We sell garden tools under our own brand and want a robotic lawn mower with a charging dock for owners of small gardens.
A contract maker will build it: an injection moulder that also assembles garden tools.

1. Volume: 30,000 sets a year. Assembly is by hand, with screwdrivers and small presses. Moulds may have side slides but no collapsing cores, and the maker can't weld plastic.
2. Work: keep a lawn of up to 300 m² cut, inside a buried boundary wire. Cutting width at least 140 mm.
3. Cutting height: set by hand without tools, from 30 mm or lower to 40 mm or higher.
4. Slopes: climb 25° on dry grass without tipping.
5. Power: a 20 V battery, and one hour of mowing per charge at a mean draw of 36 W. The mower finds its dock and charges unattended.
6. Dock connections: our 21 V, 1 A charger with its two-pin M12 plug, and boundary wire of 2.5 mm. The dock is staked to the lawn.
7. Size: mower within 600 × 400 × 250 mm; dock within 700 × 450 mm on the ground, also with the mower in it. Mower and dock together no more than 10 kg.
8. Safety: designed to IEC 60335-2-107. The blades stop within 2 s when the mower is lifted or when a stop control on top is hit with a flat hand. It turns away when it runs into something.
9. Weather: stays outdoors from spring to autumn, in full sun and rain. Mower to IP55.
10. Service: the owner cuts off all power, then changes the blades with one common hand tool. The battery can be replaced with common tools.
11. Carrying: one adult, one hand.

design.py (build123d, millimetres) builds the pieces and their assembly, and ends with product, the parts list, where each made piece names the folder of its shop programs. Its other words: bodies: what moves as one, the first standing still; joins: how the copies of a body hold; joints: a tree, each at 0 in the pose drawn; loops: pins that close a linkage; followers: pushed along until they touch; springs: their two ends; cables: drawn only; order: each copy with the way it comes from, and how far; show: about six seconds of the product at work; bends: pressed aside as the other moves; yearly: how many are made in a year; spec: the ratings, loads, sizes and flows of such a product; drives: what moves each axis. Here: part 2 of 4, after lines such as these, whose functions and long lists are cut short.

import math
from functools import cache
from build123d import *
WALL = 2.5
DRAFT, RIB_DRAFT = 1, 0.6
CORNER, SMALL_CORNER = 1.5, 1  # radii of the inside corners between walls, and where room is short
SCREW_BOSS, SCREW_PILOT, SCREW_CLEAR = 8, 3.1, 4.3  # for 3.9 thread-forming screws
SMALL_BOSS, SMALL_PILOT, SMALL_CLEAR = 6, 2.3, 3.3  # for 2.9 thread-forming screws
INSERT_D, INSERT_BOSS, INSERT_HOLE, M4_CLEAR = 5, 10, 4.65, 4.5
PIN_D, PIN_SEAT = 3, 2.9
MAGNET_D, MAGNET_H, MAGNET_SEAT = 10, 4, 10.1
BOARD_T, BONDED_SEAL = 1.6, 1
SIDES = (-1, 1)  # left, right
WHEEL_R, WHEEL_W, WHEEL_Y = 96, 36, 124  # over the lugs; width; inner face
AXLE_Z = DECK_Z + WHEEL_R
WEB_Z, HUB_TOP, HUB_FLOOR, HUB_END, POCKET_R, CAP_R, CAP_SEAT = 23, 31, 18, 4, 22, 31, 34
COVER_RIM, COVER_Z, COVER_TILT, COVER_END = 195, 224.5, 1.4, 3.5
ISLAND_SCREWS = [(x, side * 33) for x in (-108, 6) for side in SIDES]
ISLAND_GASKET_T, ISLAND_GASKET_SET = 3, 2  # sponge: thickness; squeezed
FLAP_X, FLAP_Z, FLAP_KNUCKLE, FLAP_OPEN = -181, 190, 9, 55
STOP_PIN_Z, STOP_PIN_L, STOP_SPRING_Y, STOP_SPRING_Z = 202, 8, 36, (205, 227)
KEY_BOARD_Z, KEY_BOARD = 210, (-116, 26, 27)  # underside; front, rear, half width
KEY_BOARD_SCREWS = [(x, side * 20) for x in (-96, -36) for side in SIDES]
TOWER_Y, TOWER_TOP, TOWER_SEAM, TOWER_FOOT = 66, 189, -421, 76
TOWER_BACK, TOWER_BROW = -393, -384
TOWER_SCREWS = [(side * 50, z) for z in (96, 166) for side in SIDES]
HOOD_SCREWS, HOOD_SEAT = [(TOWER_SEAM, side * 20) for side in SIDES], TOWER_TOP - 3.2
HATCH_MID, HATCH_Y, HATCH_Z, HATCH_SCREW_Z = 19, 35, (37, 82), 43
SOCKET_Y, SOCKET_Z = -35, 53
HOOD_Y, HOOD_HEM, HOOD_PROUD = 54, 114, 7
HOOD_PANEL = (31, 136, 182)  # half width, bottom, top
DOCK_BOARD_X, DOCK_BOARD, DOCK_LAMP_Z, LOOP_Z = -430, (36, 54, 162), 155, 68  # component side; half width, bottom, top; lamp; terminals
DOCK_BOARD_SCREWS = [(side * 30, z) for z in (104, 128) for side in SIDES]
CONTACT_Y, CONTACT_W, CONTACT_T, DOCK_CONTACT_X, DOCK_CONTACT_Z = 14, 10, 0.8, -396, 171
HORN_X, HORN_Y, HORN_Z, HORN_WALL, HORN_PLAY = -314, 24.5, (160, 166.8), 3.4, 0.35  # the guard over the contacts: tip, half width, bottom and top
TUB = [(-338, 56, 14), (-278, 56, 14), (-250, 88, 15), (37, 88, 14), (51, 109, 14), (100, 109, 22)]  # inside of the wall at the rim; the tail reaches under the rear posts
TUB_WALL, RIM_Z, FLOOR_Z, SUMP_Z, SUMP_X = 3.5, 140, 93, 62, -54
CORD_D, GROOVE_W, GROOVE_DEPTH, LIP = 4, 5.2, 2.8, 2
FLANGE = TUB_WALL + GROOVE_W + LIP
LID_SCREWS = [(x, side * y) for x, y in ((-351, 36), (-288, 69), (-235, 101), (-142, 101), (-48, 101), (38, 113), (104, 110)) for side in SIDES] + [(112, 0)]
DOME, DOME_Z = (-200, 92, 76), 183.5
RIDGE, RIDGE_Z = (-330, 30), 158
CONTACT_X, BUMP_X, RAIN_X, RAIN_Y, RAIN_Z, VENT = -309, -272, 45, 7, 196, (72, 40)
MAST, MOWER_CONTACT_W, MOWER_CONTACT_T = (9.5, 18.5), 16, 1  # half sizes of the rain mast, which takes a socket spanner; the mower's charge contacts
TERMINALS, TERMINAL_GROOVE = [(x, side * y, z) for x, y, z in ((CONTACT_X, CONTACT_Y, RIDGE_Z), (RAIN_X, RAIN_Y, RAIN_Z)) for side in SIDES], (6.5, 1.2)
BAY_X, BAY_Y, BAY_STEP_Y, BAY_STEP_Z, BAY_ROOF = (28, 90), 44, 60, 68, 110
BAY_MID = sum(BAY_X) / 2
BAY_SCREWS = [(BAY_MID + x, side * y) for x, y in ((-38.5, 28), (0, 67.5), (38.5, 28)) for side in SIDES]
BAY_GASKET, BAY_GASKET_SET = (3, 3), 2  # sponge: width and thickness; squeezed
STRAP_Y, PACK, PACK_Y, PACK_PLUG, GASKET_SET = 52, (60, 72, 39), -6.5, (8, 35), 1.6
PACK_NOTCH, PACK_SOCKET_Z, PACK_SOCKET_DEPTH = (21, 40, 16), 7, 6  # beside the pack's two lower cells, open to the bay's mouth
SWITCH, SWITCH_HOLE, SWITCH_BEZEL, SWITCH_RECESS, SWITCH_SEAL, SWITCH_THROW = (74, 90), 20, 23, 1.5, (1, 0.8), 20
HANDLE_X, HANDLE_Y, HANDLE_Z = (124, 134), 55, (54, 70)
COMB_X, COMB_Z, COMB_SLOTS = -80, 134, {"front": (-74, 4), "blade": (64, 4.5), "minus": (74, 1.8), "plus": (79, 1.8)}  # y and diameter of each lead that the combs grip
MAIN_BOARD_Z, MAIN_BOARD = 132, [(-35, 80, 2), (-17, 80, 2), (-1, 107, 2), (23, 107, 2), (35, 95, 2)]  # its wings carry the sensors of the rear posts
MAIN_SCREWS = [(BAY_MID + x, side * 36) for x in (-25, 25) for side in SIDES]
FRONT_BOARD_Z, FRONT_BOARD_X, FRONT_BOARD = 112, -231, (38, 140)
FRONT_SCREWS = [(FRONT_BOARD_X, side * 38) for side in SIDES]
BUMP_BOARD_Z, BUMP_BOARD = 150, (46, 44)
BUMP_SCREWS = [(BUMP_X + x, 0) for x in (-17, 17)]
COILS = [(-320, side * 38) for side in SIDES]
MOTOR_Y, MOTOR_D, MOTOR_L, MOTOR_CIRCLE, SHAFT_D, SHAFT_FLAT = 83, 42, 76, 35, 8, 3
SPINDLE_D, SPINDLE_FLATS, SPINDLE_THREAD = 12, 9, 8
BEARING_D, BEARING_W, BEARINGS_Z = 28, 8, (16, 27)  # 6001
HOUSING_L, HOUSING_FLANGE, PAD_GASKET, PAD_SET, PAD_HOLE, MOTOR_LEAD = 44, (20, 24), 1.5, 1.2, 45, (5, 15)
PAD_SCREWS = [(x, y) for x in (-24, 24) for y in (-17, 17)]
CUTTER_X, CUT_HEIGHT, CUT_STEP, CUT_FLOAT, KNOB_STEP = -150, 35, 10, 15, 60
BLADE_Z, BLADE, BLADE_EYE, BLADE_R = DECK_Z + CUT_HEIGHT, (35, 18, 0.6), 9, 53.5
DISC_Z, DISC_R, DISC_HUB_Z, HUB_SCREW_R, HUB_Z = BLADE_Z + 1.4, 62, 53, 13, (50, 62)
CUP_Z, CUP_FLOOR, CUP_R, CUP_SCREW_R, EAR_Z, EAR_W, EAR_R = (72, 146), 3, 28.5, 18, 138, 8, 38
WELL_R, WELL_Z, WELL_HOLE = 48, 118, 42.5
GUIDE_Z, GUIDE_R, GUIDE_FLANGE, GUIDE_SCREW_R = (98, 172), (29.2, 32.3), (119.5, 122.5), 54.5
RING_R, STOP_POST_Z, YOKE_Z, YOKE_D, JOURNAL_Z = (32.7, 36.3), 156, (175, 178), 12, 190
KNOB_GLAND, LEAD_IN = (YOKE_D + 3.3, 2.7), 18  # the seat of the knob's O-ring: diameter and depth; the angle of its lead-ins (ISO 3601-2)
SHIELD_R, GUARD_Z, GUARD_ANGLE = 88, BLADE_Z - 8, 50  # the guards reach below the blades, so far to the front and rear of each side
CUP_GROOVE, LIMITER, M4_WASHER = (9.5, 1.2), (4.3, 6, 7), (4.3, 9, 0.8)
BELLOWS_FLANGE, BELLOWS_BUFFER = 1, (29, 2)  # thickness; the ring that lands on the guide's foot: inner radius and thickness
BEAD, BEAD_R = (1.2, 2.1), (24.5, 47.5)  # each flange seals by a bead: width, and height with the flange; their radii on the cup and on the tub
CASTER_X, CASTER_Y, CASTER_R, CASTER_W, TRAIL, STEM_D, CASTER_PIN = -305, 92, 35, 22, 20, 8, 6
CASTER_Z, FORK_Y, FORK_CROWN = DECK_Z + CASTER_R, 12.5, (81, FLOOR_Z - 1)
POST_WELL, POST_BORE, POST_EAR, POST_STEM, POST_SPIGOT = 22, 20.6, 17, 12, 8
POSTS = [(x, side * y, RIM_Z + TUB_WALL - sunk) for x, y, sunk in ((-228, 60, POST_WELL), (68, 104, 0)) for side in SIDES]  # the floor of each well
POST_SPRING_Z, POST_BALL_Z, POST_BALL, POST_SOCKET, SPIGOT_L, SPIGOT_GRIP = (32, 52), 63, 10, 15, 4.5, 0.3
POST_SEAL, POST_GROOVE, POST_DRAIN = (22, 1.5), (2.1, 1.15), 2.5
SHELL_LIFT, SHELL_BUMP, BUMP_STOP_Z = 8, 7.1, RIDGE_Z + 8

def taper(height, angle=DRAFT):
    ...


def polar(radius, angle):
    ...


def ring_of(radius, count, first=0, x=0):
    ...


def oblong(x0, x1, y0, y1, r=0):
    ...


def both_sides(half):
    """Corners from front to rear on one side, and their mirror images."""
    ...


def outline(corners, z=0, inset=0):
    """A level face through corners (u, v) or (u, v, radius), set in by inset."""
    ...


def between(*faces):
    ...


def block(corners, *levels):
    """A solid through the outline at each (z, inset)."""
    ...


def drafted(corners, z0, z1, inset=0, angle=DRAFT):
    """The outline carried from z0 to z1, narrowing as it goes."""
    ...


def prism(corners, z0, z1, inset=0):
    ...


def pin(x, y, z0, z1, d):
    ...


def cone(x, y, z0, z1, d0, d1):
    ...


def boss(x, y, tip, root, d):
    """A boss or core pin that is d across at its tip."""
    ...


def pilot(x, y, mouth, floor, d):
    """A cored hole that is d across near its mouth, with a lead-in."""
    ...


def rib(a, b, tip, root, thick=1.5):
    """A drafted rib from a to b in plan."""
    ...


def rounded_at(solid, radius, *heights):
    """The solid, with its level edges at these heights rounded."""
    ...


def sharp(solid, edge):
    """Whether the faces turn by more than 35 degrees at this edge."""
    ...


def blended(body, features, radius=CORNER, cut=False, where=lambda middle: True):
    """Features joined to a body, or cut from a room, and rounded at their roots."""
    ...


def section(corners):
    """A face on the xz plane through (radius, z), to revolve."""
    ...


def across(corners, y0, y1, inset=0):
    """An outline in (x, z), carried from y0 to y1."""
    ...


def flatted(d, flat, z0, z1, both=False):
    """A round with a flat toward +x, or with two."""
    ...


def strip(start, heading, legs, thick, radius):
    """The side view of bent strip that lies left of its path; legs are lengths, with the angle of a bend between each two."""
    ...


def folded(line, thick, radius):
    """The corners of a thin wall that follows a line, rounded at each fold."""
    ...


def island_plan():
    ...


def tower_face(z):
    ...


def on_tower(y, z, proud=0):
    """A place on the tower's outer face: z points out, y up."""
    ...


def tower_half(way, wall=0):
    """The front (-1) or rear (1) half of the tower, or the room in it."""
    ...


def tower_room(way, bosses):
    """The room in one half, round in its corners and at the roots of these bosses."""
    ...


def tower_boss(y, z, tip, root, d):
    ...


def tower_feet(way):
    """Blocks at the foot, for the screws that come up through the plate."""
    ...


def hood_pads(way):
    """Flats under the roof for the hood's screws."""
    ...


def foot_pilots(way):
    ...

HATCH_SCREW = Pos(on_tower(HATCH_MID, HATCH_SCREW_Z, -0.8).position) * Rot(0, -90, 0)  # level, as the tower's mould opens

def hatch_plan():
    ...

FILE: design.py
def make_tower_front():
    with BuildPart() as front:
        add(tower_half(-1))
        bosses = [tower_boss(y, z, TOWER_SEAM + 2, -460, SCREW_BOSS - 0.6) for y, z in TOWER_SCREWS] + [tower_boss(y, z, DOCK_BOARD_X, -460, SMALL_BOSS) for y, z in DOCK_BOARD_SCREWS]
        fittings = [on_tower(HATCH_MID, HATCH_Z[0]) * block(hatch_plan(), (-4, -1.8), (0, -2.4)), HATCH_SCREW * boss(0, 0, -11, 0, SMALL_BOSS), *tower_feet(-1), *hood_pads(-1)]
        add(tower_room(-1, bosses).cut(*fittings), mode=Mode.SUBTRACT)
        ledge = [(-HATCH_Y + 3, 13, 2), (HATCH_Y - 3, 13, 2), (HATCH_Y - 3, HATCH_Z[1] - HATCH_Z[0] - 3, 2), (-HATCH_Y + 3, HATCH_Z[1] - HATCH_Z[0] - 3, 2)]
        add([on_tower(HATCH_MID, HATCH_Z[0]) * block(hatch_plan(), (-2, -0.3), (1, -0.6)), on_tower(HATCH_MID, HATCH_Z[0]) * block(ledge, (-6, 0.5), (0, 0))], mode=Mode.SUBTRACT)
        holes = [Plane.YZ * pilot(y, z, TOWER_SEAM, tower_face(z) + WALL, SCREW_PILOT) for y, z in TOWER_SCREWS] + [Plane.YZ * pilot(y, z, DOCK_BOARD_X, DOCK_BOARD_X - 14, SMALL_PILOT) for y, z in DOCK_BOARD_SCREWS]
        holes += [pin(x, y, TOWER_TOP - 5, TOWER_TOP + 1, SCREW_CLEAR) for x, y in HOOD_SCREWS] + [Plane.YZ * pin(0, DOCK_LAMP_Z, -460, -440, 20)]
        add(holes + foot_pilots(-1), mode=Mode.SUBTRACT)
        line = [(0, SOCKET_Z + 14, 3), (23, SOCKET_Z + 14), (23, SOCKET_Z + 15), (1, SOCKET_Z + 15, 2), (1, HOOD_HEM + 2), (0, HOOD_HEM + 2)]
        add([on_tower(HATCH_MID - HATCH_Y - 3, 0) * prism(line, -0.5, 1), *(on_tower(HATCH_MID + y, HATCH_Z[1] + 4) * prism(oblong(-3, 3, -0.7, 0.7, 0.5), -1, 1) for y in (-13, 13))], mode=Mode.SUBTRACT)
        add([on_tower(SOCKET_Y, SOCKET_Z) * pin(0, 0, -4, 1, 16.3), HATCH_SCREW * pilot(0, 0, -0.8, -12, SMALL_PILOT)], mode=Mode.SUBTRACT)
    return front.part


def horn():
    """A channel that roofs the contacts and enters the mower's nose port."""
    (low, high), inner = HORN_Z, HORN_Y - HORN_WALL
    channel = [(-HORN_Y, low), (-inner, low), (-inner, high - HORN_WALL, 1), (inner, high - HORN_WALL, 1), (inner, low), (HORN_Y, low), (HORN_Y, high, 4), (-HORN_Y, high, 4)]
    return Plane.YZ * drafted(channel, TOWER_BROW - 1, HORN_X, 0, 0.5)


def make_tower_rear():
    with BuildPart() as rear:
        add(blended(tower_half(1), [horn()], SMALL_CORNER))
        bosses = [tower_boss(y, z, TOWER_SEAM - 2, -380, 12.4) for y, z in TOWER_SCREWS] + [tower_boss(side * CONTACT_Y, DOCK_CONTACT_Z, DOCK_CONTACT_X, -380, SMALL_BOSS) for side in SIDES]
        add(tower_room(1, bosses).cut(*tower_feet(1), *hood_pads(1)), mode=Mode.SUBTRACT)
        add(Plane.YZ * rib((HATCH_MID + 7, LOOP_Z - 8), (DOCK_BOARD[0] - 1, LOOP_Z - 8), DOCK_BOARD_X + BOARD_T + 0.05, TOWER_BACK - 1, 1.2))  # backs the board at its terminals
        holes = [tower_boss(y, z, TOWER_SEAM + 3, -380, 8.4) for y, z in TOWER_SCREWS] + [Plane.YZ * pin(y, z, TOWER_SEAM - 1, TOWER_SEAM + 4, SCREW_CLEAR) for y, z in TOWER_SCREWS]
        holes += [pin(x, y, TOWER_TOP - 5, TOWER_TOP + 1, SCREW_CLEAR) for x, y in HOOD_SCREWS]
        for y in (-CONTACT_Y, CONTACT_Y):  # where the contacts come through
            holes += [Plane.YZ * pilot(y, DOCK_CONTACT_Z, DOCK_CONTACT_X, TOWER_BROW - 1.8, SMALL_PILOT), Plane.YZ * prism(oblong(y - CONTACT_W / 2 - 0.3, y + CONTACT_W / 2 + 0.3, RIDGE_Z - 0.5, RIDGE_Z + 5), -390, -380)]
        add(holes + foot_pilots(1), mode=Mode.SUBTRACT)
    return rear.part


def hood_body(wall=0):
    side_view = [(tower_face(60) - HOOD_PROUD, 60), (-349, 60), (-351, 211, 4), (-436, 201.5, 8), (tower_face(188) - HOOD_PROUD, 188, 8)]
    steps = [(HOOD_Y - wall * 0.9, 11 + wall * 0.4), (HOOD_Y - 3 - wall * 0.7, 4 + wall * 0.7), (HOOD_Y - 12 - wall * 0.2, wall)]
    body = Plane.XZ * block(side_view, *[(-y, inset) for y, inset in steps], *steps[::-1])
    wedge = [(-434, 12, 19, 202.6, 203.2), (-398, 23, 30, 209.6, 211.2), (-360, 39, 41, 210.3, 212.6)]  # x, half widths at eaves and foot, heights of eaves and ridge
    gables = [(x + wall * (x < -400) - wall * (x > -380), [(foot - wall, eaves - 6.5 - wall), (half - wall / 2, eaves - wall)], ridge - wall) for x, half, foot, eaves, ridge in wedge]
    rows = [Plane.YZ * outline([*side, (0, ridge), *((-y, z) for y, z in side[::-1])], x) for x, side, ridge in gables]
    return body.fuse(between(*rows))


def under_hood():
    return across([(-470, 40), (-340, 40), (-340, 200), (-432, 193.5, 8), (tower_face(183) - 0.3, 183), (tower_face(HOOD_HEM) - 0.3, HOOD_HEM), (-470, HOOD_HEM)], -70, 70)


def hood_window():
    half, low, high = HOOD_PANEL
    cornered = lambda u, v0, v1, cut: [(cut - u, v0), (u - cut, v0), (u, v0 + cut), (u, v1 - cut), (u - cut, v1), (cut - u, v1), (-u, v1 - cut), (-u, v0 + cut)]
    pane, frame = cornered(half, 0, high - low, 1), cornered(half + 6, -10, high - low + 5, 7)
    return on_tower(0, low, HOOD_PROUD) * between(outline(pane, -WALL - 0.5), outline(pane, -WALL + 0.7, -0.1), outline(frame, 0.2))


def make_hood():
    with BuildPart() as hood:
        add(hood_body())
        add([hood_body(WALL), under_hood(), hood_window()], mode=Mode.SUBTRACT)
        add([boss(x, y, TOWER_TOP, 202, SCREW_BOSS) for x, y in HOOD_SCREWS])
        add([pilot(x, y, TOWER_TOP, 201, SCREW_PILOT) for x, y in HOOD_SCREWS], mode=Mode.SUBTRACT)
    return hood.part


def make_hood_panel():
    half, low, high = HOOD_PANEL
    with BuildPart() as panel:
        extrude(outline(oblong(-half - 5, half + 5, -6, high - low + 2, 2)), 1.5)
    return panel.part


def make_hatch():
    height = HATCH_Z[1] - HATCH_Z[0]
    with BuildPart() as hatch:
        add(drafted(hatch_plan(), -2, 0))
        add([rib((x - 4, height - 4.6), (x + 4, height - 4.6), -5, -1, 1.2) for x in (-13, 13)])
        add(on_tower(HATCH_MID, HATCH_Z[0]).inverse() * HATCH_SCREW * pin(0, 0, -3, 0, SMALL_CLEAR).fuse(cone(0, 0, 0, 2, 6.2, 6.7)), mode=Mode.SUBTRACT)
    return hatch.part


# ---------------------------------------------------------------- chassis
def on_drive(side, z=0, x=0, y=0):
    """A place on a wheel drive: z runs outward from the gearbox's face."""
    return Plane((0, side * MOTOR_Y, AXLE_Z), x_dir=(1, 0, 0), z_dir=(0, side, 0)).location * Pos(x, y, z)


def tub_body(wall=0):
    """The tub's outside, or with a wall the room in it."""
    step = across([(-400, 40), (SUMP_X + 3, 40), (SUMP_X - 2, FLOOR_Z, 5), (-400, FLOOR_Z)], -120, 120, -wall)
    well = cone(CUTTER_X, 0, FLOOR_Z - 1, WELL_Z - TUB_WALL + wall, 2 * (WELL_R + wall) + 1, 2 * (WELL_R + wall))
    bay = drafted(oblong(*BAY_X, -BAY_Y, BAY_Y, 3), SUMP_Z - 1, BAY_ROOF + min(wall, 2), -wall)
    ledge = drafted(oblong(*BAY_X, -BAY_STEP_Y, BAY_STEP_Y, 3), SUMP_Z - 1, BAY_STEP_Z + wall, -wall)
    body = drafted(both_sides(TUB), RIM_Z, SUMP_Z + wall, wall - TUB_WALL)
    if not wall:
        return body.cut(step, rounded_at(well, CORNER, WELL_Z - TUB_WALL), rounded_at(bay, CORNER, BAY_ROOF), rounded_at(ledge, CORNER, BAY_STEP_Z))
    room = body.cut(step)
    room = room.fillet(CORNER, [edge for edge in room.edges() if (edge @ 0.5).Z < RIM_Z - 1 and sharp(room, edge)])
    return blended(blended(room, [well], cut=True), [bay.fuse(ledge)], cut=True)


def handle():
    """A grip under the shell's tail, on two fins that run up to the rim; it is cored from above, and drains."""
    (front, rear), (low, high), wall, fin = HANDLE_X, HANDLE_Z, TUB[-1][0], 2.4
    side = [(wall, SUMP_Z), (wall + 8, SUMP_Z), (front - 4, low), (rear, low, 4), (rear + 0.3, high), (front - 5, high), (wall + FLANGE + 1, RIM_Z), (wall + 1, RIM_Z)]
    room = [(wall - 5, low - 1), (front + 3, low - 1), (front + 3, low), (front, low + 3, 3), (front - 0.3, high + 1), (front - 0.3, RIM_Z), (wall - 5, RIM_Z)]
    outside, inside = (drafted(oblong(wall - 9, rear + 9, -half, half), low - 1, RIM_Z, 0, draft) for half, draft in ((HANDLE_Y + fin, -RIB_DRAFT), (HANDLE_Y, RIB_DRAFT)))
    cores = [rounded_at(drafted(oblong(front + 3, rear - 3, 1 - HANDLE_Y, HANDLE_Y - 1, 1.6), high, low + 3.3), SMALL_CORNER, low + 3.3), *(boss((front + rear) / 2, y, low + 5, low, 2.5) for y in (-40, 40))]
    return (across(side, -70, 70) & outside).cut(across(room, -70, 70) & inside, *cores)


def make_tub():
    plan, floor, under = both_sides(TUB), FLOOR_Z + TUB_WALL, RIM_Z - GROOVE_DEPTH - WALL
    guide_screws, pad = ring_of(GUIDE_SCREW_R, 4, 45, CUTTER_X), HOUSING_FLANGE[0] - PAD_SET
    with BuildPart() as tub:
        pads = [on_drive(side) * boss(0, 0, pad, 5.5, PAD_HOLE + 7) for side in SIDES]
        body = blended(tub_body(), [drafted(plan, RIM_Z, under, -FLANGE), *pads], where=lambda middle: middle.Z < RIM_Z - 1)
        add(blended(body, [handle()], SMALL_CORNER, where=lambda middle: SUMP_Z + 1 < middle.Z < RIM_Z - 1))
        add([boss(x, y, RIM_Z - 15, RIM_Z, SCREW_BOSS) for x, y in LID_SCREWS])
        for side in SIDES:  # the pads' screw bosses, and caster outriggers
            add([on_drive(side) * boss(x, y, HOUSING_FLANGE[0], 5.5, SCREW_BOSS) for x, y in PAD_SCREWS])
            arm = [(CASTER_X - 22, side * 64), (CASTER_X + 22, side * 64), (CASTER_X + 6, side * (CASTER_Y + 8.5), 7), (CASTER_X - 6, side * (CASTER_Y + 8.5), 7)]
            arm[2:] = [(x, y, 4) for x, y, _ in arm[2:]]
            add([drafted(arm, RIM_Z, RIM_Z - 3), boss(CASTER_X, side * CASTER_Y, FLOOR_Z, RIM_Z - 1, 15)])
            add([rib((CASTER_X + x, side * (CASTER_Y - 4)), (CASTER_X + 2.2 * x, side * (TUB[0][1] + 0.6)), FLOOR_Z + 4, RIM_Z - 1, 1.6) for x in (-4, 4)])
        fittings = [boss(x, y, GUIDE_FLANGE[0], floor - 1, SCREW_BOSS) for x, y in guide_screws] + [boss(x, y, FRONT_BOARD_Z, floor - 1, SMALL_BOSS) for x, y in FRONT_SCREWS]
        fittings += [boss(x, y, MAIN_BOARD_Z, BAY_ROOF + 1, SMALL_BOSS) for x, y in MAIN_SCREWS] + [boss(x, y, SUMP_Z + 13, SUMP_Z + 1, INSERT_BOSS) for x, y in BAY_SCREWS]
        fittings += [boss(BAY_MID, side * STRAP_Y, BAY_STEP_Z + 12, BAY_STEP_Z + 1, SMALL_BOSS) for side in SIDES] + [boss(x, y, floor + 14, floor - 1, 18) - boss(x, y, floor, floor + 14, 13.8) for x, y in COILS]
        fittings += [rib(a, b, floor + 8, floor - 1) for side in SIDES for a, b in (((-340, side * 16), (CUTTER_X - WELL_R + 1.5, side * 16)), ((CUTTER_X + WELL_R - 1.5, side * 16), (SUMP_X - 6, side * 16)), ((CUTTER_X, side * (WELL_R + 1.5)), (CUTTER_X, side * 89)))]
        fittings += [rib((x, -89), (x, 89), SUMP_Z + 14, SUMP_Z + 1) for x in (-36, 0)]
        fittings += [rib((COMB_X, side * 58), (COMB_X, side * 89), COMB_Z + 2.6, floor - 1) for side in SIDES]
        add([rib((x - 1, PACK_Y + PACK[1] / 2 + 1.5), (x + 12, PACK_Y + PACK[1] / 2 + 1.5), BAY_STEP_Z + PACK_NOTCH[2], BAY_ROOF + 1) for x in (BAY_X[0], BAY_X[1] - 11)])  # they keep the pack off its lead
        groove = drafted(plan, RIM_Z, RIM_Z - GROOVE_DEPTH, -TUB_WALL - GROOVE_W) - drafted(plan, RIM_Z, RIM_Z - GROOVE_DEPTH, -TUB_WALL, -DRAFT)
        add([tub_body(TUB_WALL).cut(*fittings), rounded_at(groove, SMALL_CORNER, RIM_Z - GROOVE_DEPTH)], mode=Mode.SUBTRACT)
        holes = [pilot(x, y, RIM_Z, RIM_Z - 15.1, SCREW_PILOT) for x, y in LID_SCREWS] + [pilot(x, y, GUIDE_FLANGE[0], floor, SCREW_PILOT) for x, y in guide_screws]
        holes += [pilot(x, y, FRONT_BOARD_Z, floor, SMALL_PILOT) for x, y in FRONT_SCREWS] + [pilot(x, y, MAIN_BOARD_Z, BAY_ROOF + 2, SMALL_PILOT) for x, y in MAIN_SCREWS]
        holes += [boss(x, y, SUMP_Z + 10, SUMP_Z, INSERT_HOLE) for x, y in BAY_SCREWS] + [pilot(BAY_MID, side * STRAP_Y, BAY_STEP_Z, BAY_STEP_Z + 10, SMALL_PILOT) for side in SIDES]
        holes += [boss(CUTTER_X, 0, WELL_Z - 5, WELL_Z + 1, 2 * WELL_HOLE)]
        holes.append(Pos(BAY_MID + PACK_PLUG[0], PACK_PLUG[1]) * drafted(oblong(-8, 8, -6.5, 6.5, 2), BAY_ROOF, BAY_ROOF + 3))  # the pack's lead passes this window
        holes += [boss(*SWITCH, SUMP_Z + SWITCH_RECESS, SUMP_Z, SWITCH_BEZEL + 4), pin(*SWITCH, SUMP_Z, SUMP_Z + TUB_WALL, SWITCH_HOLE)]
        holes += [rib((COMB_X - 3, y), (COMB_X + 3, y), COMB_Z - d / 2, RIM_Z, d - 0.3) for y, d in COMB_SLOTS.values()]
        for side in SIDES:
            holes += [on_drive(side) * boss(0, 0, 2, pad, PAD_HOLE), *(on_drive(side) * pilot(x, y, HOUSING_FLANGE[0], pad - 12, SCREW_PILOT) for x, y in PAD_SCREWS)]
            bore = [(0, FLOOR_Z), (5.4, FLOOR_Z), (5, FLOOR_Z + 0.5), (5, FLOOR_Z + 9), (4.8, (FLOOR_Z + RIM_Z) / 2), (5, RIM_Z - 9), (5, RIM_Z - 0.5), (5.4, RIM_Z), (0, RIM_Z)]
            holes.append(Pos(CASTER_X, side * CASTER_Y) * Solid.revolve(section(bore), 360, Axis.Z))
        add(holes, mode=Mode.SUBTRACT)
    return tub.part


def make_lid_seal():
    path = outline(both_sides(TUB), CORD_D / 2, -TUB_WALL - GROOVE_W / 2).outer_wire()
    with BuildPart() as seal:
        with BuildSketch(Plane(path @ 0, z_dir=path % 0)):
            Circle(CORD_D / 2)
        sweep(path=path)
    return seal.part


def lid_body(wall=0):
    """What stands on the lid's plate, or with a wall the room under it."""
    dome = drafted(oblong(DOME[0], DOME[1], -DOME[2], DOME[2], 14), RIM_Z - wall, DOME_Z - wall, wall, 2)
    ridge = drafted(oblong(RIDGE[0], DOME[0] + 10, -RIDGE[1], RIDGE[1], 6), RIM_Z - wall, RIDGE_Z - wall, wall, 2)
    mast = drafted(oblong(RAIN_X - MAST[0], RAIN_X + MAST[0], -MAST[1], MAST[1], 5.5), DOME_Z - 5, RAIN_Z - wall, wall, 2)
    dome = rounded_at(dome, 5 - wall, DOME_Z - wall)
    if wall:
        return dome.fuse(rounded_at(ridge, CORNER, RIDGE_Z - wall), rounded_at(mast, 0.9, RAIN_Z - wall))
    return blended(dome, [ridge, mast], where=lambda middle: middle.Z > RIM_Z)


def cover_hinge():
    """Three knuckles for the island cover, each with a toe that stops it."""
    toe = [Vector(FLAP_X, FLAP_Z) + Vector(polar(5, 180 + FLAP_OPEN)) + Vector(polar(far, 88.7 + FLAP_OPEN)) for far in (7, 12)]
    side = [(toe[1].X - 3, DOME_Z - 3), (FLAP_X + 6.5, DOME_Z - 3), (FLAP_X + 6.5, FLAP_Z + 3.7), (FLAP_X - 3.5, FLAP_Z + 3.7, 3.4), (FLAP_X - 3.55, FLAP_Z - 1.7), (toe[0].X + 0.1, FLAP_Z - 1.7), (toe[0].X, toe[0].Y), (toe[1].X, toe[1].Y), (toe[1].X - 2.6, toe[1].Y)]
    return [across(side, -20, 20) & drafted(oblong(-220, -160, y - 2.2, y + 2.2), DOME_Z - 3, COVER_RIM) for y in (2.05 - FLAP_KNUCKLE, 0, FLAP_KNUCKLE - 2.05)]


def bump_collar():
    """It stops the shell's magnet boss all round."""
    bore = MAGNET_D + 3.7 + 2 * SHELL_BUMP
    return boss(BUMP_X, 0, BUMP_STOP_Z, RIDGE_Z - 1, bore + 2 * TUB_WALL + 0.3) - boss(BUMP_X, 0, RIDGE_Z - 1, BUMP_STOP_Z, bore)


def horn_cheeks():
    """They flare to the front, and lead the dock's horn in for the last 3 to either side."""
    y, top = HORN_Y - taper(HORN_X - TOWER_BROW, 0.5) + HORN_PLAY, HORN_Z[0] + 4
    cheek = [(HORN_X + 4, y), (HORN_X - 5, y, 4), (HORN_X - 12, y + 3), (HORN_X - 12, y + 4.6), (HORN_X - 5, y + 1.6, 2.4), (HORN_X + 4, y + 1.6)]
    return [drafted([(x, side * v, *r) for x, v, *r in cheek], top, RIDGE_Z - 1, 0, -RIB_DRAFT) for side in SIDES]


def knob_gland():
    d, depth = KNOB_GLAND
    return Solid.revolve(section([(0, 0), (d / 2 + taper(0.9, LEAD_IN), 0), (d / 2, -0.9), (d / 2, -depth), (0, -depth)]), 360, Axis.Z)

def make_lid():
    plan, top = both_sides(TUB), RIM_Z + TUB_WALL
    with BuildPart() as lid:
        plate = blended(drafted(plan, RIM_Z, top, -FLANGE), [boss(x, y, *((z + POST_WELL, top - 1) if z > RIM_Z else (z - 2, top - 1)), POST_BORE + 4.4) for x, y, z in POSTS])
        housing = blended(lid_body(), [boss(CUTTER_X, 0, JOURNAL_Z, DOME_Z - 1, YOKE_D + 7.6), bump_collar()])
        add([blended(plate, [housing], where=lambda middle: middle.Z > RIM_Z + 1), *(boss(x, y, top, RIM_Z, 9) for x, y in LID_SCREWS)])
        add(drafted(plan, RIM_Z, RIM_Z - 3, 0.4) - drafted(plan, RIM_Z, RIM_Z - 3, 2.2, -DRAFT))  # locates it in the tub
        for x, y, z in POSTS:  # bosses for the wells' caps
            mouth = z + POST_WELL
            if z > RIM_Z:
                add(rib((x - POST_EAR, y), (x + POST_EAR, y), mouth, top - 1, 2.4))
            add([boss(x + ear, y, *((mouth, top - 1) if z > RIM_Z else (mouth - 11, mouth)), SMALL_BOSS) for ear in (-POST_EAR, POST_EAR)])
        add([rib((HORN_X - 4, y), (HORN_X + 3, y), RIDGE_Z + 0.7, RIDGE_Z - 1, 2.4) for side in SIDES for y in (side * (CONTACT_Y + MOWER_CONTACT_W / 2 + 1.5),)])
        add(cover_hinge() + horn_cheeks())
        ribs = [rib((x, -DOME[2]), (x, DOME[2]), DOME_Z - 11, DOME_Z - 1) for x in (-86, -40, 20)]
        add(lid_body(TUB_WALL).cut(*ribs, *(boss(x, y, BUMP_BOARD_Z + BOARD_T, RIDGE_Z, SMALL_BOSS) for x, y in BUMP_SCREWS)), mode=Mode.SUBTRACT)
        add([boss(x, y, BUMP_STOP_Z, RIDGE_Z - 1, SMALL_BOSS) for x, y in BUMP_SCREWS])
        holes = [pin(x, y, RIM_Z, top, SCREW_CLEAR) for x, y in LID_SCREWS] + [pin(x, y, DOME_Z - TUB_WALL, DOME_Z, SCREW_CLEAR) for x, y in ISLAND_SCREWS]
        for x, y, z in POSTS:
            holes += [boss(x, y, z, z + POST_WELL, POST_BORE), *(pilot(x + ear, y, z + POST_WELL, z + POST_WELL - (21 if z > RIM_Z else 9), SMALL_PILOT) for ear in (-POST_EAR, POST_EAR))]
            if z > RIM_Z:  # the rear wells drain; the front ones, which are sunk, are sealed
                holes.append(rib((x, y), (x, y + math.copysign(POST_BORE, y)), z, z + POST_WELL, POST_DRAIN))
        holes += [pilot(x, y, BUMP_BOARD_Z + BOARD_T, BUMP_STOP_Z - 2, SMALL_PILOT) for x, y in BUMP_SCREWS] + [Plane.XZ * pin(FLAP_X, FLAP_Z, -20, 20, PIN_SEAT)]
        holes += [pin(x, y, z - depth, z, d) for x, y, z in TERMINALS for d, depth in ((3.2, TUB_WALL), TERMINAL_GROOVE)]
        holes += [boss(CUTTER_X, 0, JOURNAL_Z, DOME_Z - TUB_WALL, YOKE_D + 0.3), Pos(CUTTER_X, 0, JOURNAL_Z) * knob_gland(), pin(*VENT, DOME_Z - TUB_WALL, DOME_Z, 6), pin(-60, 0, DOME_Z - TUB_WALL, DOME_Z, 30)]
        holes.append(Location((BUMP_X, 0, 0), 135) * rib((0, 0), (25, 0), RIDGE_Z, BUMP_STOP_Z + 1, 3))  # drains the collar
        holes += [Location((CUTTER_X, 0, 0), 180 + turn * KNOB_STEP) * prism(oblong(19.5, 23, -0.5, 0.5), DOME_Z - 0.5, DOME_Z) for turn in (-1, 0, 1)]  # ticks of the three heights
        add(holes, mode=Mode.SUBTRACT)
    return lid.part


def make_island_gasket():
    with BuildPart() as gasket:
        extrude(outline(island_plan(), 0, -1), ISLAND_GASKET_T)
        extrude(outline(island_plan(), 0, 3.5), ISLAND_GASKET_T, mode=Mode.SUBTRACT)
    return gasket.part


def bay_mouth():
    return oblong(*BAY_X, -BAY_STEP_Y, BAY_STEP_Y, 3)


def make_battery_cover():
    top, (x0, x1) = SUMP_Z - BAY_GASKET_SET, BAY_X
    with BuildPart() as cover:
        add(drafted(oblong(x0 - 12.5, x1 + 12.5, -BAY_STEP_Y - 12.5, BAY_STEP_Y + 12.5, 14), top, top - WALL))
        add([boss(x, y, SUMP_Z, top - 1, 8) for x, y in BAY_SCREWS])
        add(drafted(bay_mouth(), top - 1, SUMP_Z + 2, 0.4) - drafted(bay_mouth(), top - 1, SUMP_Z + 2, 2, -DRAFT))
        add([rib((x0 + 1, y), (x1 - 1, y), SUMP_Z + 2, top - 1) for y in (-28, 0, 28)] + [rib((x, 1 - BAY_STEP_Y), (x, BAY_STEP_Y - 1), SUMP_Z + 2, top - 1) for x in (BAY_MID - 11, BAY_MID + 11)])
        add([boss(x, y, top - WALL, SUMP_Z, M4_CLEAR) for x, y in BAY_SCREWS], mode=Mode.SUBTRACT)
    return cover.part


def make_battery_gasket():
    wide, thick = BAY_GASKET
    with BuildPart() as gasket:
        extrude(outline(bay_mouth(), 0, -wide), thick)
        extrude(outline(bay_mouth()), thick, mode=Mode.SUBTRACT)
    return gasket.part


STRAP = (14, 2 * STRAP_Y + 12, 1)


def make_battery_strap():
    with BuildPart() as strap:
        with BuildSketch():
            RectangleRounded(*STRAP[:2], 2)
            with Locations((0, -STRAP_Y), (0, STRAP_Y)):
                Circle(SMALL_CLEAR / 2, mode=Mode.SUBTRACT)
        extrude(amount=STRAP[2])
    return strap.part


def make_battery_pad():
    with BuildPart() as pad:
        with BuildSketch():
            RectangleRounded(50, 50, 4)
        extrude(amount=4)
    return pad.part


def make_coil_sleeve():
    with BuildPart() as sleeve:
        revolve(section([(0, 0), (6.5, 0), (7.15, 1), (7.15, 14), (5.3, 14), (4.9, 13.2), (4.9, 2), (0, 2)]), Axis.Z)
    return sleeve.part


CONTACT_RADIUS, CONTACT_EYE, STUD = 3, 6, (3, 12)
MOWER_CONTACT = (27, 50, 7)  # leg, bend, leg: from its stud's end to the ramp in front
DOCK_CONTACT = (DOCK_CONTACT_Z + CONTACT_EYE - RIDGE_Z - MOWER_CONTACT_T + 0.2 - CONTACT_RADIUS - CONTACT_T, 90, 71, 30, 5)  # it presses down on the mower's


def make_mower_contact():
    with BuildPart() as contact:
        extrude(Plane.XZ * strip((-CONTACT_EYE, 0), 0, (MOWER_CONTACT[0], -MOWER_CONTACT[1], MOWER_CONTACT[2]), MOWER_CONTACT_T, CONTACT_RADIUS), MOWER_CONTACT_W / 2, both=True)
        Hole(STUD[0] / 2)
    return contact.part


def make_dock_contact():
    with BuildPart() as contact:
        extrude(Plane.XZ * strip((-CONTACT_EYE, 0), 0, DOCK_CONTACT, CONTACT_T, CONTACT_RADIUS), CONTACT_W / 2, both=True)
        Hole(SMALL_CLEAR / 2)
    return contact.part


RAIN_HEAD, RAIN_SHANK, RAIN_SOCKET = (7, 2), (3, 9), (2, 1.3)


def make_rain_electrode():
    (head, high), (d, length) = RAIN_HEAD, RAIN_SHANK
    with BuildPart() as electrode:
        revolve(section([(0, high), (head / 2, high, 1), (head / 2, 0), (d / 2, 0), (d / 2, -length + 0.4), (d / 2 - 0.4, -length), (0, -length)]), Axis.Z)
        with BuildSketch(Plane.XY.offset(high)):
            RegularPolygon(RAIN_SOCKET[0] / 2, 6, major_radius=False)
        extrude(amount=-RAIN_SOCKET[1], mode=Mode.SUBTRACT)
    return electrode.part


def card(length, width):
    return oblong(-length / 2, length / 2, -width / 2, width / 2, 2)


def bare_board(corners, holes, extra=()):
    with BuildPart() as board:
        with BuildSketch():
            add(outline(corners))
            with Locations(*holes):
                Circle(1.6, mode=Mode.SUBTRACT)
            for x, y, d in extra:
                with Locations((x, y)):
                    Circle(d / 2, mode=Mode.SUBTRACT)
        extrude(amount=BOARD_T)
    return board.part


KEY_BOARD_X, DOCK_BOARD_Z = (KEY_BOARD[0] + KEY_BOARD[1]) / 2, (DOCK_BOARD[1] + DOCK_BOARD[2]) / 2
BOARDS = {  # outline and screw holes, about each board's middle
    "main": (both_sides(MAIN_BOARD), [(x - BAY_MID, y) for x, y in MAIN_SCREWS]),
    "front": (card(*FRONT_BOARD), [(0, y) for _, y in FRONT_SCREWS]),
    "bump": (card(*BUMP_BOARD), [(x - BUMP_X, y) for x, y in BUMP_SCREWS]),
    "keypad": (card(KEY_BOARD[1] - KEY_BOARD[0], 2 * KEY_BOARD[2]), [(x - KEY_BOARD_X, y) for x, y in KEY_BOARD_SCREWS]),
    "dock": (card(2 * DOCK_BOARD[0], DOCK_BOARD[2] - DOCK_BOARD[1]), [(-y, z - DOCK_BOARD_Z) for y, z in DOCK_BOARD_SCREWS]),
}


def make_main_board():
    pins = [(Location((x, y, 0), angle) * Pos((k - (ways - 1) / 2) * PLUG_SERIES["VH"][0], 0)).position for _, series, ways, x, y, angle, _ in PLUGS.values() if series == "VH" for k in range(ways)]
    return bare_board(*BOARDS["main"], [(p.X, p.Y, 1.7) for p in pins])


def make_front_board():
    return bare_board(*BOARDS["front"])


def make_bump_board():
    return bare_board(*BOARDS["bump"])


def make_keypad_board():
    return bare_board(*BOARDS["keypad"])


def make_dock_board():
    return bare_board(*BOARDS["dock"])


# ---------------------------------------------------------------- wheel drive
def pad_plan():
    x, y = PAD_SCREWS[-1]
    return oblong(-x - 6, x + 6, -PAD_HOLE / 2 - 5, PAD_HOLE / 2 + 5, 9)


BEARING_SEAT, SHOULDER_Z = BEARING_D - 0.04, (BEARINGS_Z[0] + BEARING_W, BEARINGS_Z[1])


def make_bearing_housing():
    (low, high), seat = HOUSING_FLANGE, BEARING_SEAT / 2
    bore = [(0, 0), (seat + 0.5, 0), (seat, 0.7), (seat, SHOULDER_Z[0]), (seat - 1.6, SHOULDER_Z[0]), (seat - 1.5, SHOULDER_Z[1]), (seat, SHOULDER_Z[1]), (seat, HOUSING_L - 0.7), (seat + 0.5, HOUSING_L), (0, HOUSING_L)]
    lobes = ring_of(MOTOR_CIRCLE / 2, 4, 45)
    with BuildPart() as housing:
        add(drafted(pad_plan(), low, high))
        add([boss(x, y, end, low, d) for end in (0, HOUSING_L) for x, y, d in [(0, 0, BEARING_D + 5.4), *((x, y, 8.4) for x, y in lobes)]])
        revolve(section(bore), Axis.Z, mode=Mode.SUBTRACT)
        add([boss(x, y, low, end, 4.2) for x, y in lobes for end in (0, HOUSING_L)], mode=Mode.SUBTRACT)
        with Locations(*[(x, y, high) for x, y in PAD_SCREWS]):
            Hole(SCREW_CLEAR / 2)
    return housing.part


def make_motor_gasket():
    """A ring inside the four screw bosses, which the housing lands on."""
    with BuildPart() as gasket:
        with BuildSketch():
            Circle(PAD_HOLE / 2 + 2.7)
            Circle(PAD_HOLE / 2, mode=Mode.SUBTRACT)
        extrude(amount=PAD_GASKET)
    return gasket.part


SPINDLE_Z = (3, WHEEL_Y - MOTOR_Y + HUB_END, WHEEL_Y - MOTOR_Y + HUB_FLOOR - 0.1, WHEEL_Y - MOTOR_Y + HUB_FLOOR + 12)  # collar, flats, thread, end
SPINDLE_COLLAR, CLIP_GROOVE = 16, (11.5, BEARINGS_Z[1] + BEARING_W, 1.1)  # DIN 471
SPINDLE_BORE, SPINDLE_PILOT, SPINDLE_PLAY, SPINDLE_MOUTH = 12, (6, 16), 0.08, 8.8  # the D in which the gearmotor's shaft floats; its pilot leaves room for the chips


def make_spindle():
    (start, flats, thread, end), r, (groove, at, wide), t = SPINDLE_Z, SPINDLE_D / 2, CLIP_GROOVE, SPINDLE_THREAD / 2
    bore, depth = SPINDLE_PILOT
    outside = [(SPINDLE_COLLAR / 2 - 0.4, start), (SPINDLE_COLLAR / 2, start + 0.4), (SPINDLE_COLLAR / 2, BEARINGS_Z[0]), (r, BEARINGS_Z[0]), (r, at), (groove / 2, at), (groove / 2, at + wide), (r, at + wide), (r, thread - 1.5), (r - 0.6, thread)]
    outside += [(t - 0.9, thread), (t - 0.9, thread + 2), (t, thread + 2), (t, end - 1), (t - 1, end), (0, end)]
    with BuildPart() as spindle:
        revolve(section([(0, start + depth), (bore / 2, start + depth), (bore / 2, start + (SPINDLE_MOUTH - bore) / 2), (SPINDLE_MOUTH / 2, start), *outside]), Axis.Z)
        add([prism(oblong(*sorted((side * SPINDLE_FLATS / 2, side * 9)), -9, 9), flats, end) for side in SIDES], mode=Mode.SUBTRACT)
        add(flatted(SHAFT_D + SPINDLE_PLAY, SHAFT_FLAT + SPINDLE_PLAY / 2, start, start + SPINDLE_BORE), mode=Mode.SUBTRACT)
    return spindle.part


# ---------------------------------------------------------------- cutter, about its own axis
def make_cutter_guide():
    (low, high), (bore, outer), (under, top) = GUIDE_Z, GUIDE_R, GUIDE_FLANGE
    screws = ring_of(GUIDE_SCREW_R, 4, 45)
    with BuildPart() as guide:
        revolve(section([(bore - 0.2, low), (outer - 0.3, low), (outer, under, CORNER), (WELL_R + 2, under), (WELL_R + 1.9, top), (outer, top, CORNER), (outer - taper(high - top, 0.5), high), (bore + 1, high), (bore - 0.2 + taper(high - low, 0.5), high - 1)]), Axis.Z)
        with PolarLocations(0, 4, 45):
            add(drafted(oblong(WELL_R - 2, GUIDE_SCREW_R + 5.5, -5.5, 5.5, 5), under, top))
        with Locations(*[(x, y, top) for x, y in screws]):
            Hole(SCREW_CLEAR / 2)
        half = EAR_W / 2 + 0.25
        add(across([(-half, top + 2), (half, top + 2), (half + 0.45, high), (-half - 0.45, high)], -40, 40), mode=Mode.SUBTRACT)
    return guide.part


def make_cam_ring():
    ear = math.degrees(math.asin(EAR_W / 2 / RING_R[0])) + 0.3
    steps = [(-KNOB_STEP - ear, -CUT_STEP), (-KNOB_STEP + 7, -CUT_STEP), (-15, 0.8), (-11, 0.8), (-7, 0), (7, 0), (KNOB_STEP - 15, CUT_STEP + 0.8), (KNOB_STEP - 11, CUT_STEP + 0.8), (KNOB_STEP - 7, CUT_STEP), (KNOB_STEP + ear, CUT_STEP)]
    fine = [(a + (b - a) * k / n, u + (v - u) * k / n) for (a, u), (b, v) in zip(steps, steps[1:]) for n in [math.ceil((b - a) / 10)] for k in range(n)] + steps[-1:]
    cut = lambda angle, z: Wire.make_polygon([(*polar(r, angle), h) for r, h in ((30, z), (39, z), (39, 190), (30, 190))])
    low, high = GUIDE_FLANGE[1], YOKE_Z[1] + 1
    with BuildPart() as ring:
        revolve(section([(RING_R[0], low + 1.2), (RING_R[0] + 1.2, low), (RING_R[1], low), (RING_R[1] - taper(high - low, 0.7), high), (RING_R[0] + taper(high - low, 0.7), high)]), Axis.Z)
        with PolarLocations(0, 2, 90):
            add(Solid.make_loft([cut(a, EAR_Z + z) for a, z in fine], ruled=True), mode=Mode.SUBTRACT)
            for side in SIDES:  # draft on the stops
                foot = EAR_Z + side * CUT_STEP
                add(Rot(0, 0, side * (KNOB_STEP + ear)) * (Plane.YZ * prism([(-side, foot), (0, foot), (side * taper(190 - foot, RIB_DRAFT), 190), (-side, 190)], 30, 39)), mode=Mode.SUBTRACT)
        add([Plane.YZ * prism([(side * 6, STOP_POST_Z), (side * 30, STOP_POST_Z), (side * 30, 190), (side * 5.5, 190)], -40, 40) for side in SIDES], mode=Mode.SUBTRACT)  # leaves a tang on each stop
    return ring.part


def knob_key(play=0):
    top = JOURNAL_Z + 11
    return boss(0, 0, top, JOURNAL_Z, YOKE_D - 1.2 + 2 * play) & drafted(oblong(-4.4 - play, 3.8 + play, -9, 9), JOURNAL_Z, top, 0, RIB_DRAFT)


def make_yoke():
    (low, high), top = YOKE_Z, JOURNAL_Z + 11
    with BuildPart() as yoke:
        add([drafted(oblong(-RING_R[1] - 3, RING_R[1] + 3, -9, 9, 2), low, high), boss(0, 0, DOME_Z - TUB_WALL - 0.3, high - 1, YOKE_D + 3)])
        shaft = [(0, high), (YOKE_D / 2 + taper(JOURNAL_Z - high, RIB_DRAFT), high), (YOKE_D / 2, JOURNAL_Z - 0.5, 1), (YOKE_D / 2 - taper(1.5, LEAD_IN), JOURNAL_Z + 1), (0, JOURNAL_Z + 1)]
        revolve(section(shaft), Axis.Z)  # its end leads the O-ring on
        add(knob_key())
        add([drafted(oblong(*sorted((side * RING_R[0], side * RING_R[1])), -6.1, 6.1), low - 1, high + 1) for side in SIDES], mode=Mode.SUBTRACT)
        add([boss(0, 0, JOURNAL_Z - 5.2, low, 7), pilot(0, 0, top, JOURNAL_Z - 3.2, SCREW_PILOT)], mode=Mode.SUBTRACT)  # a web between them keeps water out
    return yoke.part


def make_height_knob():
    top = JOURNAL_Z + 14
    with BuildPart() as knob:
        revolve(section([(0, JOURNAL_Z), (8.8, JOURNAL_Z), (9, top - WALL, 1), (17.2, top - WALL, 1), (17.4, JOURNAL_Z + 1), (19.4, JOURNAL_Z + 1), (19.2, top, 2.5), (0, top)]), Axis.Z)
        with PolarLocations(19.2, 10, 18):
            add(boss(0, 0, top - 2.5, JOURNAL_Z + 1, 3))
        add(drafted([(-23, 0, 0.4), (-18.4, -2.4), (-18.4, 2.4)], JOURNAL_Z + 1, JOURNAL_Z + 6))  # pointer
        add([pin(0, 0, JOURNAL_Z, JOURNAL_Z + 1.2, YOKE_D + 0.3), knob_key(0.05), pin(0, 0, JOURNAL_Z, top, SCREW_CLEAR)], mode=Mode.SUBTRACT)
    return knob.part


def make_motor_cup():
    (low, high), floor, flare = CUP_Z, CUP_Z[0] + CUP_FLOOR, taper(CUP_Z[1] - CUP_Z[0], 0.5)
    seat = [(5, low - 8), (13.2, low - 8), (13.4, low, SMALL_CORNER), (CUP_R - 0.6, low), (CUP_R, low + 0.8), (CUP_R + flare, high), (CUP_R + flare - WALL, high), (CUP_R - WALL, floor, CORNER), (11.3, floor), (11, floor - 0.6), (11, low - 6, 0.5), (5, low - 6)]  # it takes a DIN 3760 seal
    ear = [(-EAR_W / 2, high), (-EAR_W / 2 + 0.1, EAR_Z, EAR_W / 2 - 0.2), (EAR_W / 2 - 0.1, EAR_Z, EAR_W / 2 - 0.2), (EAR_W / 2, high)]
    with BuildPart() as cup:
        revolve(section(seat), Axis.Z)
        add([across(ear, side * (CUP_R - 0.5), side * EAR_R) for side in SIDES])
        add([drafted(oblong(-1.6, 1.6, *sorted((side * (CUP_R + 0.6), side * (EAR_R - 2))), 1), high, EAR_Z + 3) for side in SIDES], mode=Mode.SUBTRACT)
        with Locations(*[(x, y, floor) for x, y in ring_of(CUP_SCREW_R, 4, 45)]):
            CounterBoreHole(LIMITER[1] / 2 + 0.05, CUP_GROOVE[0] / 2, CUP_GROOVE[1])
    return cup.part


def make_bellows():
    """Limp: at 60 Shore A it takes 2 N to reach the lowest height, and the cutter weighs 6."""
    low, legs, (inner, outer), neck, thick = CUP_Z[0] - GASKET_SET, 9, (32.5, 43), WELL_HOLE - 0.8, 0.8
    pitch = (WELL_Z - 4 - low - 1) / legs
    line = [(inner - 2, low + 1), *(((inner, outer)[k % 2], low + 1 + k * pitch) for k in range(1, legs)), (neck, WELL_Z - 4), (neck, WELL_Z + 1)]
    (wide, high), top = BEAD, GUIDE_FLANGE[0]
    with BuildPart() as bellows:
        revolve(section(folded(line, thick, 0.9)), Axis.Z)
        revolve(section(oblong(23.5, inner - 1, low, low + BELLOWS_FLANGE)), Axis.Z)
        revolve(section(oblong(BELLOWS_BUFFER[0], inner - 1, low, low + BELLOWS_BUFFER[1])), Axis.Z)
        revolve(section(oblong(neck - thick / 2, WELL_R + 1.5, top - BELLOWS_FLANGE, top)), Axis.Z)
        for r, foot, crest in zip(BEAD_R, (low, top), (low + high, top - high)):
            revolve(section([(r - wide / 2, foot), (r + wide / 2, foot), (r + wide / 2, crest, 0.5), (r - wide / 2, crest, 0.5)]), Axis.Z)
    return bellows.part


SHIELD_UNDER = CUP_Z[0] + CUP_FLOOR - LIMITER[2]


def make_shield():
    top, seat, gap = CUP_Z[0], CUP_Z[0] - GASKET_SET, polar(SHIELD_R, GUARD_ANGLE)[0]
    upper = [(13.6, top - 0.8), (14.4, top), (23, top), (23.1, seat), (38, seat, 3), (47, 63.5, 5), (SHIELD_R - 1, 59.5, 6), (SHIELD_R + 0.8, GUARD_Z)]
    lower = [(SHIELD_R - 1.4, GUARD_Z), (SHIELD_R - 3, 57.3, 4), (46.2, 61.2, 7), (37.2, SHIELD_UNDER, 1), (13.7, SHIELD_UNDER)]
    with BuildPart() as shield:
        revolve(section(upper + lower), Axis.Z)
        add(block(oblong(-100, 100, -gap, gap), (BLADE_Z + 3, 0), (GUARD_Z - 1, -3)), mode=Mode.SUBTRACT)  # the grass passes at the front and the rear
        with Locations(*[(x, y, top) for x, y in ring_of(CUP_SCREW_R, 4, 45)]):
            Hole(LIMITER[1] / 2 + 0.05)
    return shield.part


DISC_HUB = (36, 14, 5)  # flange, pilot and boss, flange's thickness


def make_disc_hub():
    (low, high), (flange, nose, thick) = HUB_Z, DISC_HUB
    with BuildPart() as hub:
        revolve(section([(0, low), (nose / 2 - 0.5, low), (nose / 2, low + 0.5), (nose / 2, DISC_HUB_Z), (flange / 2, DISC_HUB_Z), (flange / 2, DISC_HUB_Z + thick), (nose / 2, DISC_HUB_Z + thick), (nose / 2, high - 0.5), (nose / 2 - 0.5, high), (0, high)]), Axis.Z)
        add(flatted(SHAFT_D + 0.04, SHAFT_FLAT + 0.02, low, high), mode=Mode.SUBTRACT)
        with Locations(*[(x, y, high) for x, y in ring_of(HUB_SCREW_R, 3, 60)]):
            Hole(2)
    return hub.part


def make_cutting_disc():
    top, pivots = DISC_Z + 3, ring_of(BLADE_R, 3)
    with BuildPart() as disc:
        revolve(section([(DISC_HUB[1] / 2 + 0.08, DISC_HUB_Z), (21.5, DISC_HUB_Z, 4), (29.5, top, 2), (DISC_R - 2.2, top, 0.8), (DISC_R - 2, top + 3), (DISC_R - 0.2, top + 3), (DISC_R, DISC_Z), (28.5, DISC_Z, 4), (20.5, HUB_Z[0], 2), (DISC_HUB[1] / 2 + 0.08, HUB_Z[0])]), Axis.Z)
        add([boss(x, y, DISC_Z + 10, top - 1, INSERT_BOSS) for x, y in pivots])
        with PolarLocations(0, 9):
            add(rib((25.5, 0), (DISC_R - 1.5, 0), top + 2.8, top - 0.5))
        add([boss(x, y, DISC_Z + 10, DISC_Z, INSERT_HOLE) for x, y in pivots], mode=Mode.SUBTRACT)
        with Locations(*[(x, y, DISC_HUB_Z) for x, y in ring_of(HUB_SCREW_R, 3, 60)]):
            Hole(M4_CLEAR / 2)
    return disc.part


BLADE_HOLE, BLADE_BEVEL = 6.2, 20


def make_blade():
    length, width, thick = BLADE
    with BuildPart() as blade:
        with BuildSketch():
            with Locations((length / 2 - BLADE_EYE, 0)):
                RectangleRounded(length, width, 0.5)
            Circle(BLADE_HOLE / 2, mode=Mode.SUBTRACT)
        extrude(amount=thick)
        for side in SIDES:  # both long edges cut
            run = thick / math.tan(math.radians(BLADE_BEVEL))
            extrude(Plane.YZ * outline([(side * width / 2, 0), (side * width / 2, thick), (side * (width / 2 - run), thick)]), length, both=True, mode=Mode.SUBTRACT)
    return blade.part


BLADE_SCREW = (10, 2.6, 6, DISC_Z - BLADE_Z, 9)  # head, its height, shoulder, its height, thread's length
BLADE_SOCKET, BLADE_RELIEF = (3, 2.2), (3.1, 1.4)  # across flats and depth; diameter and length of the thread's undercut


def make_blade_screw():
    (head, high, shoulder, step, length), (neck, relief) = BLADE_SCREW, BLADE_RELIEF
    undercut = [(neck / 2, -step), (neck / 2, -step - relief), (2, -step - relief)]
    with BuildPart() as screw:
        revolve(section([(0, high), (head / 2, high, 1), (head / 2, 0), (shoulder / 2, 0), (shoulder / 2, -step), *undercut, (2, -step - length + 0.5), (1.5, -step - length), (0, -step - length)]), Axis.Z)
        with BuildSketch(Plane.XY.offset(high)):
            RegularPolygon(BLADE_SOCKET[0] / 2, 6, major_radius=False)
        extrude(amount=-BLADE_SOCKET[1], mode=Mode.SUBTRACT)
    return screw.part


# ---------------------------------------------------------------- caster, about its stem
def make_caster_fork():
    low, high = FORK_CROWN
    cheek = [(-11, low + 4), (TRAIL + 7, low + 4, 6), (TRAIL + 6.5, CASTER_Z - 7, 6.4), (TRAIL - 8.5, CASTER_Z - 7, 8.5), (-10.9, low - 3, 6)]
    with BuildPart() as fork:
        add(across(cheek, -20, 20) & drafted(oblong(-20, 40, -FORK_Y - 3.8, FORK_Y + 3.8), low + 4, 30, 0, 0.5))
        add(drafted(oblong(-20, 40, -FORK_Y, FORK_Y), low + 0.5, 30, 0.3, -0.5), mode=Mode.SUBTRACT)
        add(boss(0, 0, high, low + 1, 15))
        add([rib((6, y), (TRAIL + 1, 2 * y), low + 7, low + 3, 2) for y in (-3, 3)])
        add([*(boss(0, 0, (low + high) / 2, end, STEM_D - 0.13) for end in (low - 1, high)), Plane.XZ * pin(TRAIL, CASTER_Z, -20, 20, CASTER_PIN + 0.1)], mode=Mode.SUBTRACT)
    return fork.part


def make_caster_wheel():
    half, bore = CASTER_W / 2, CASTER_PIN / 2 + 0.13
    side = [(bore + 0.1, FORK_Y - 0.4), (6, FORK_Y - 0.4), (6.2, 1.5, 1), (CASTER_R - 3.2, 1.5, 1.5), (CASTER_R - 3.6 + 0.6, half - 2), (CASTER_R - 3 + 0.1, half), (CASTER_R - 0.8, half, 1.5)]
    with BuildPart() as wheel:
        revolve(section([(bore, 0), *side, (CASTER_R, 0), *((c[0], -c[1], *c[2:]) for c in side[::-1])]), Axis.Z)
        with PolarLocations(0, 6):
            add([rib((5, 0), (CASTER_R - 2.2, 0), way * (half - 3), 0, 1.4) for way in SIDES])
    return wheel.part


E_CLIPS = {5: (11, 0.7), 7: (14, 0.9)}  # DIN 6799: outside and thickness, by groove


def headed_pin(d, head, length, groove):
    """A pin that rises from a head under z = 0, with the groove of a DIN 6799 clip at that length."""
    with BuildPart() as shank:
        revolve(section([(0, -2), (head / 2, -2, 0.6), (head / 2, 0), (d / 2, 0), (d / 2, length), (groove / 2, length), (groove / 2, length + E_CLIPS[groove][1] + 0.05), (d / 2, length + E_CLIPS[groove][1] + 0.05), (d / 2, length + 2.3), (d / 2 - 0.5, length + 2.8), (0, length + 2.8)]), Axis.Z)
    return shank.part


CASTER_STEM = (STEM_D - 0.04, 12, RIM_Z + 1.2 - FORK_CROWN[0] - 0.5, 7)
CASTER_AXLE = (CASTER_PIN, 10, 2 * FORK_Y + 7.2, 5)


def make_caster_stem():
    return headed_pin(*CASTER_STEM)


def make_caster_axle():
    return headed_pin(*CASTER_AXLE)


# ---------------------------------------------------------------- shell post, from the floor of its well
PLUNGER_FOOT, PLUNGER_FLAT, CAP_T = 6, 9, 3


def make_post_plunger():
    stop, shoulder, tip, stem, spigot = POST_WELL - SHELL_LIFT, POST_SPRING_Z[0], POST_SPRING_Z[0] + SPIGOT_L, POST_STEM / 2, (POST_SPIGOT + SPIGOT_GRIP) / 2
    with BuildPart() as plunger:
        outside = [(POST_BORE / 2 - 0.3, 0), (POST_BORE / 2 - 0.35, PLUNGER_FOOT), (stem + 1.2, PLUNGER_FOOT), (stem + 1.1, stop), (stem + 0.05, stop), (stem - 0.15, shoulder)]
        outside += [(spigot, shoulder), (spigot, tip - 0.8), (spigot - 0.45, tip), (0, tip)]
        inside = [(0, tip - 2), (1.9, tip - 2), (2, shoulder - 2.5), (3.3, shoulder - 2.5), (3.6, MAGNET_H), (MAGNET_SEAT / 2, MAGNET_H), (MAGNET_SEAT / 2, 0.4), (MAGNET_SEAT / 2 + 0.3, 0)]
        revolve(section(outside + inside), Axis.Z)
        add(drafted(oblong(PLUNGER_FLAT, POST_BORE, -6, 6), 0, PLUNGER_FOOT, 0, -RIB_DRAFT), mode=Mode.SUBTRACT)  # keeps the gate off the well
    return plunger.part


def make_post_cap():
    with BuildPart() as cap:
        add(drafted([(-POST_EAR - 5, -4, 4), (0, -17, 12), (POST_EAR + 5, -4, 4), (POST_EAR + 5, 4, 4), (0, 17, 12), (-POST_EAR - 5, 4, 4)], 0, CAP_T))
        add(boss(0, 0, CAP_T + 6, 1, POST_STEM + 5))
        add(boss(0, 0, CAP_T + 6, 0, POST_STEM + 0.4), mode=Mode.SUBTRACT)
        add(washer(POST_SEAL[0], POST_SEAL[0] + 2 * POST_GROOVE[0], POST_GROOVE[1]), mode=Mode.SUBTRACT)
        with Locations((-POST_EAR, 0, CAP_T), (POST_EAR, 0, CAP_T)):
            Hole(SMALL_CLEAR / 2)
    return cap.part


def make_post_boot():
    """It is stretched onto the cap's boss and the ball's collar, and adds 0.2 N to the first 3 mm of lift."""
    low, high, legs, thick = POST_WELL + CAP_T + 6.5, POST_SPRING_Z[1] - 0.5, 6, 0.6
    foot, cuff, lip = (POST_STEM + 5) / 2 + 0.1, POST_STEM / 2 + 0.1, POST_SPRING_Z[1] + 1.8 + thick / 2
    folds = [((6.5, 13)[k % 2], low + (high - low) * k / legs) for k in range(1, legs)]
    with BuildPart() as boot:
        revolve(section(folded([(foot, low - 6), (foot, low), *folds, (cuff, high), (cuff, lip), (POST_BALL / 2, lip)], thick, 0.6)), Axis.Z)
        revolve(section(oblong(foot - 0.55, foot + 0.75, low - 6, low - 1.5, 0.3)), Axis.Z)  # a bead, stretched by 6 %
    return boot.part


def make_post_ball():
    """The ball's middle is the origin."""
    collar, spigot, neck, r = POST_SPRING_Z[1] - POST_BALL_Z, (POST_SPIGOT + SPIGOT_GRIP) / 2, 3, POST_BALL / 2
    with BuildPart() as ball:
        revolve(section([(0, collar - SPIGOT_L), (spigot - 0.45, collar - SPIGOT_L), (spigot, collar - SPIGOT_L + 0.8), (spigot, collar), (POST_STEM / 2, collar), (POST_STEM / 2, collar + 1.8), (neck, collar + 1.8), (neck, -1), (0, -1)]), Axis.Z)
        Sphere(r)
        add(boss(0, 0, collar - SPIGOT_L + 2, r, 3.3), mode=Mode.SUBTRACT)
    return ball.part


def make_post_socket():
    r = POST_BALL / 2
    with BuildPart() as socket:
        revolve(section([(r + 0.3, -r), (POST_SOCKET / 2 - 0.05, -r), (POST_SOCKET / 2 - 0.05, 2.4), (POST_SOCKET / 2 - 0.4, 3), (5.8, 3), (5.4, 5), (3, 7), (0, 7), (0, -2), (r - 0.6, -2), (r - 0.6, -3)]), Axis.Z)
        Sphere(r, mode=Mode.SUBTRACT)
    return socket.part


def coil(outer, wire, length):
    with BuildPart() as spring:
        with BuildSketch():
            Circle(outer / 2)
            Circle(outer / 2 - wire, mode=Mode.SUBTRACT)
        extrude(amount=length)
    return spring.part


LIFT_SPRING = (16.5, 0.8, POST_WELL - PLUNGER_FOOT)  # outside, wire, fitted length
BENDING_SPRING = (POST_SPIGOT + 3.2, 1.6, POST_SPRING_Z[1] - POST_SPRING_Z[0])
STOP_SPRING = (8, 0.7, STOP_SPRING_Z[1] - STOP_SPRING_Z[0])


def make_lift_spring():
    return coil(*LIFT_SPRING)


def make_bending_spring():
    return coil(*BENDING_SPRING)


def make_stop_spring():
    return coil(*STOP_SPRING)


# ---------------------------------------------------------------- bought parts, modelled simply
def turned(corners):
    with BuildPart() as part:
        revolve(section(corners), Axis.Z)
    return part.part
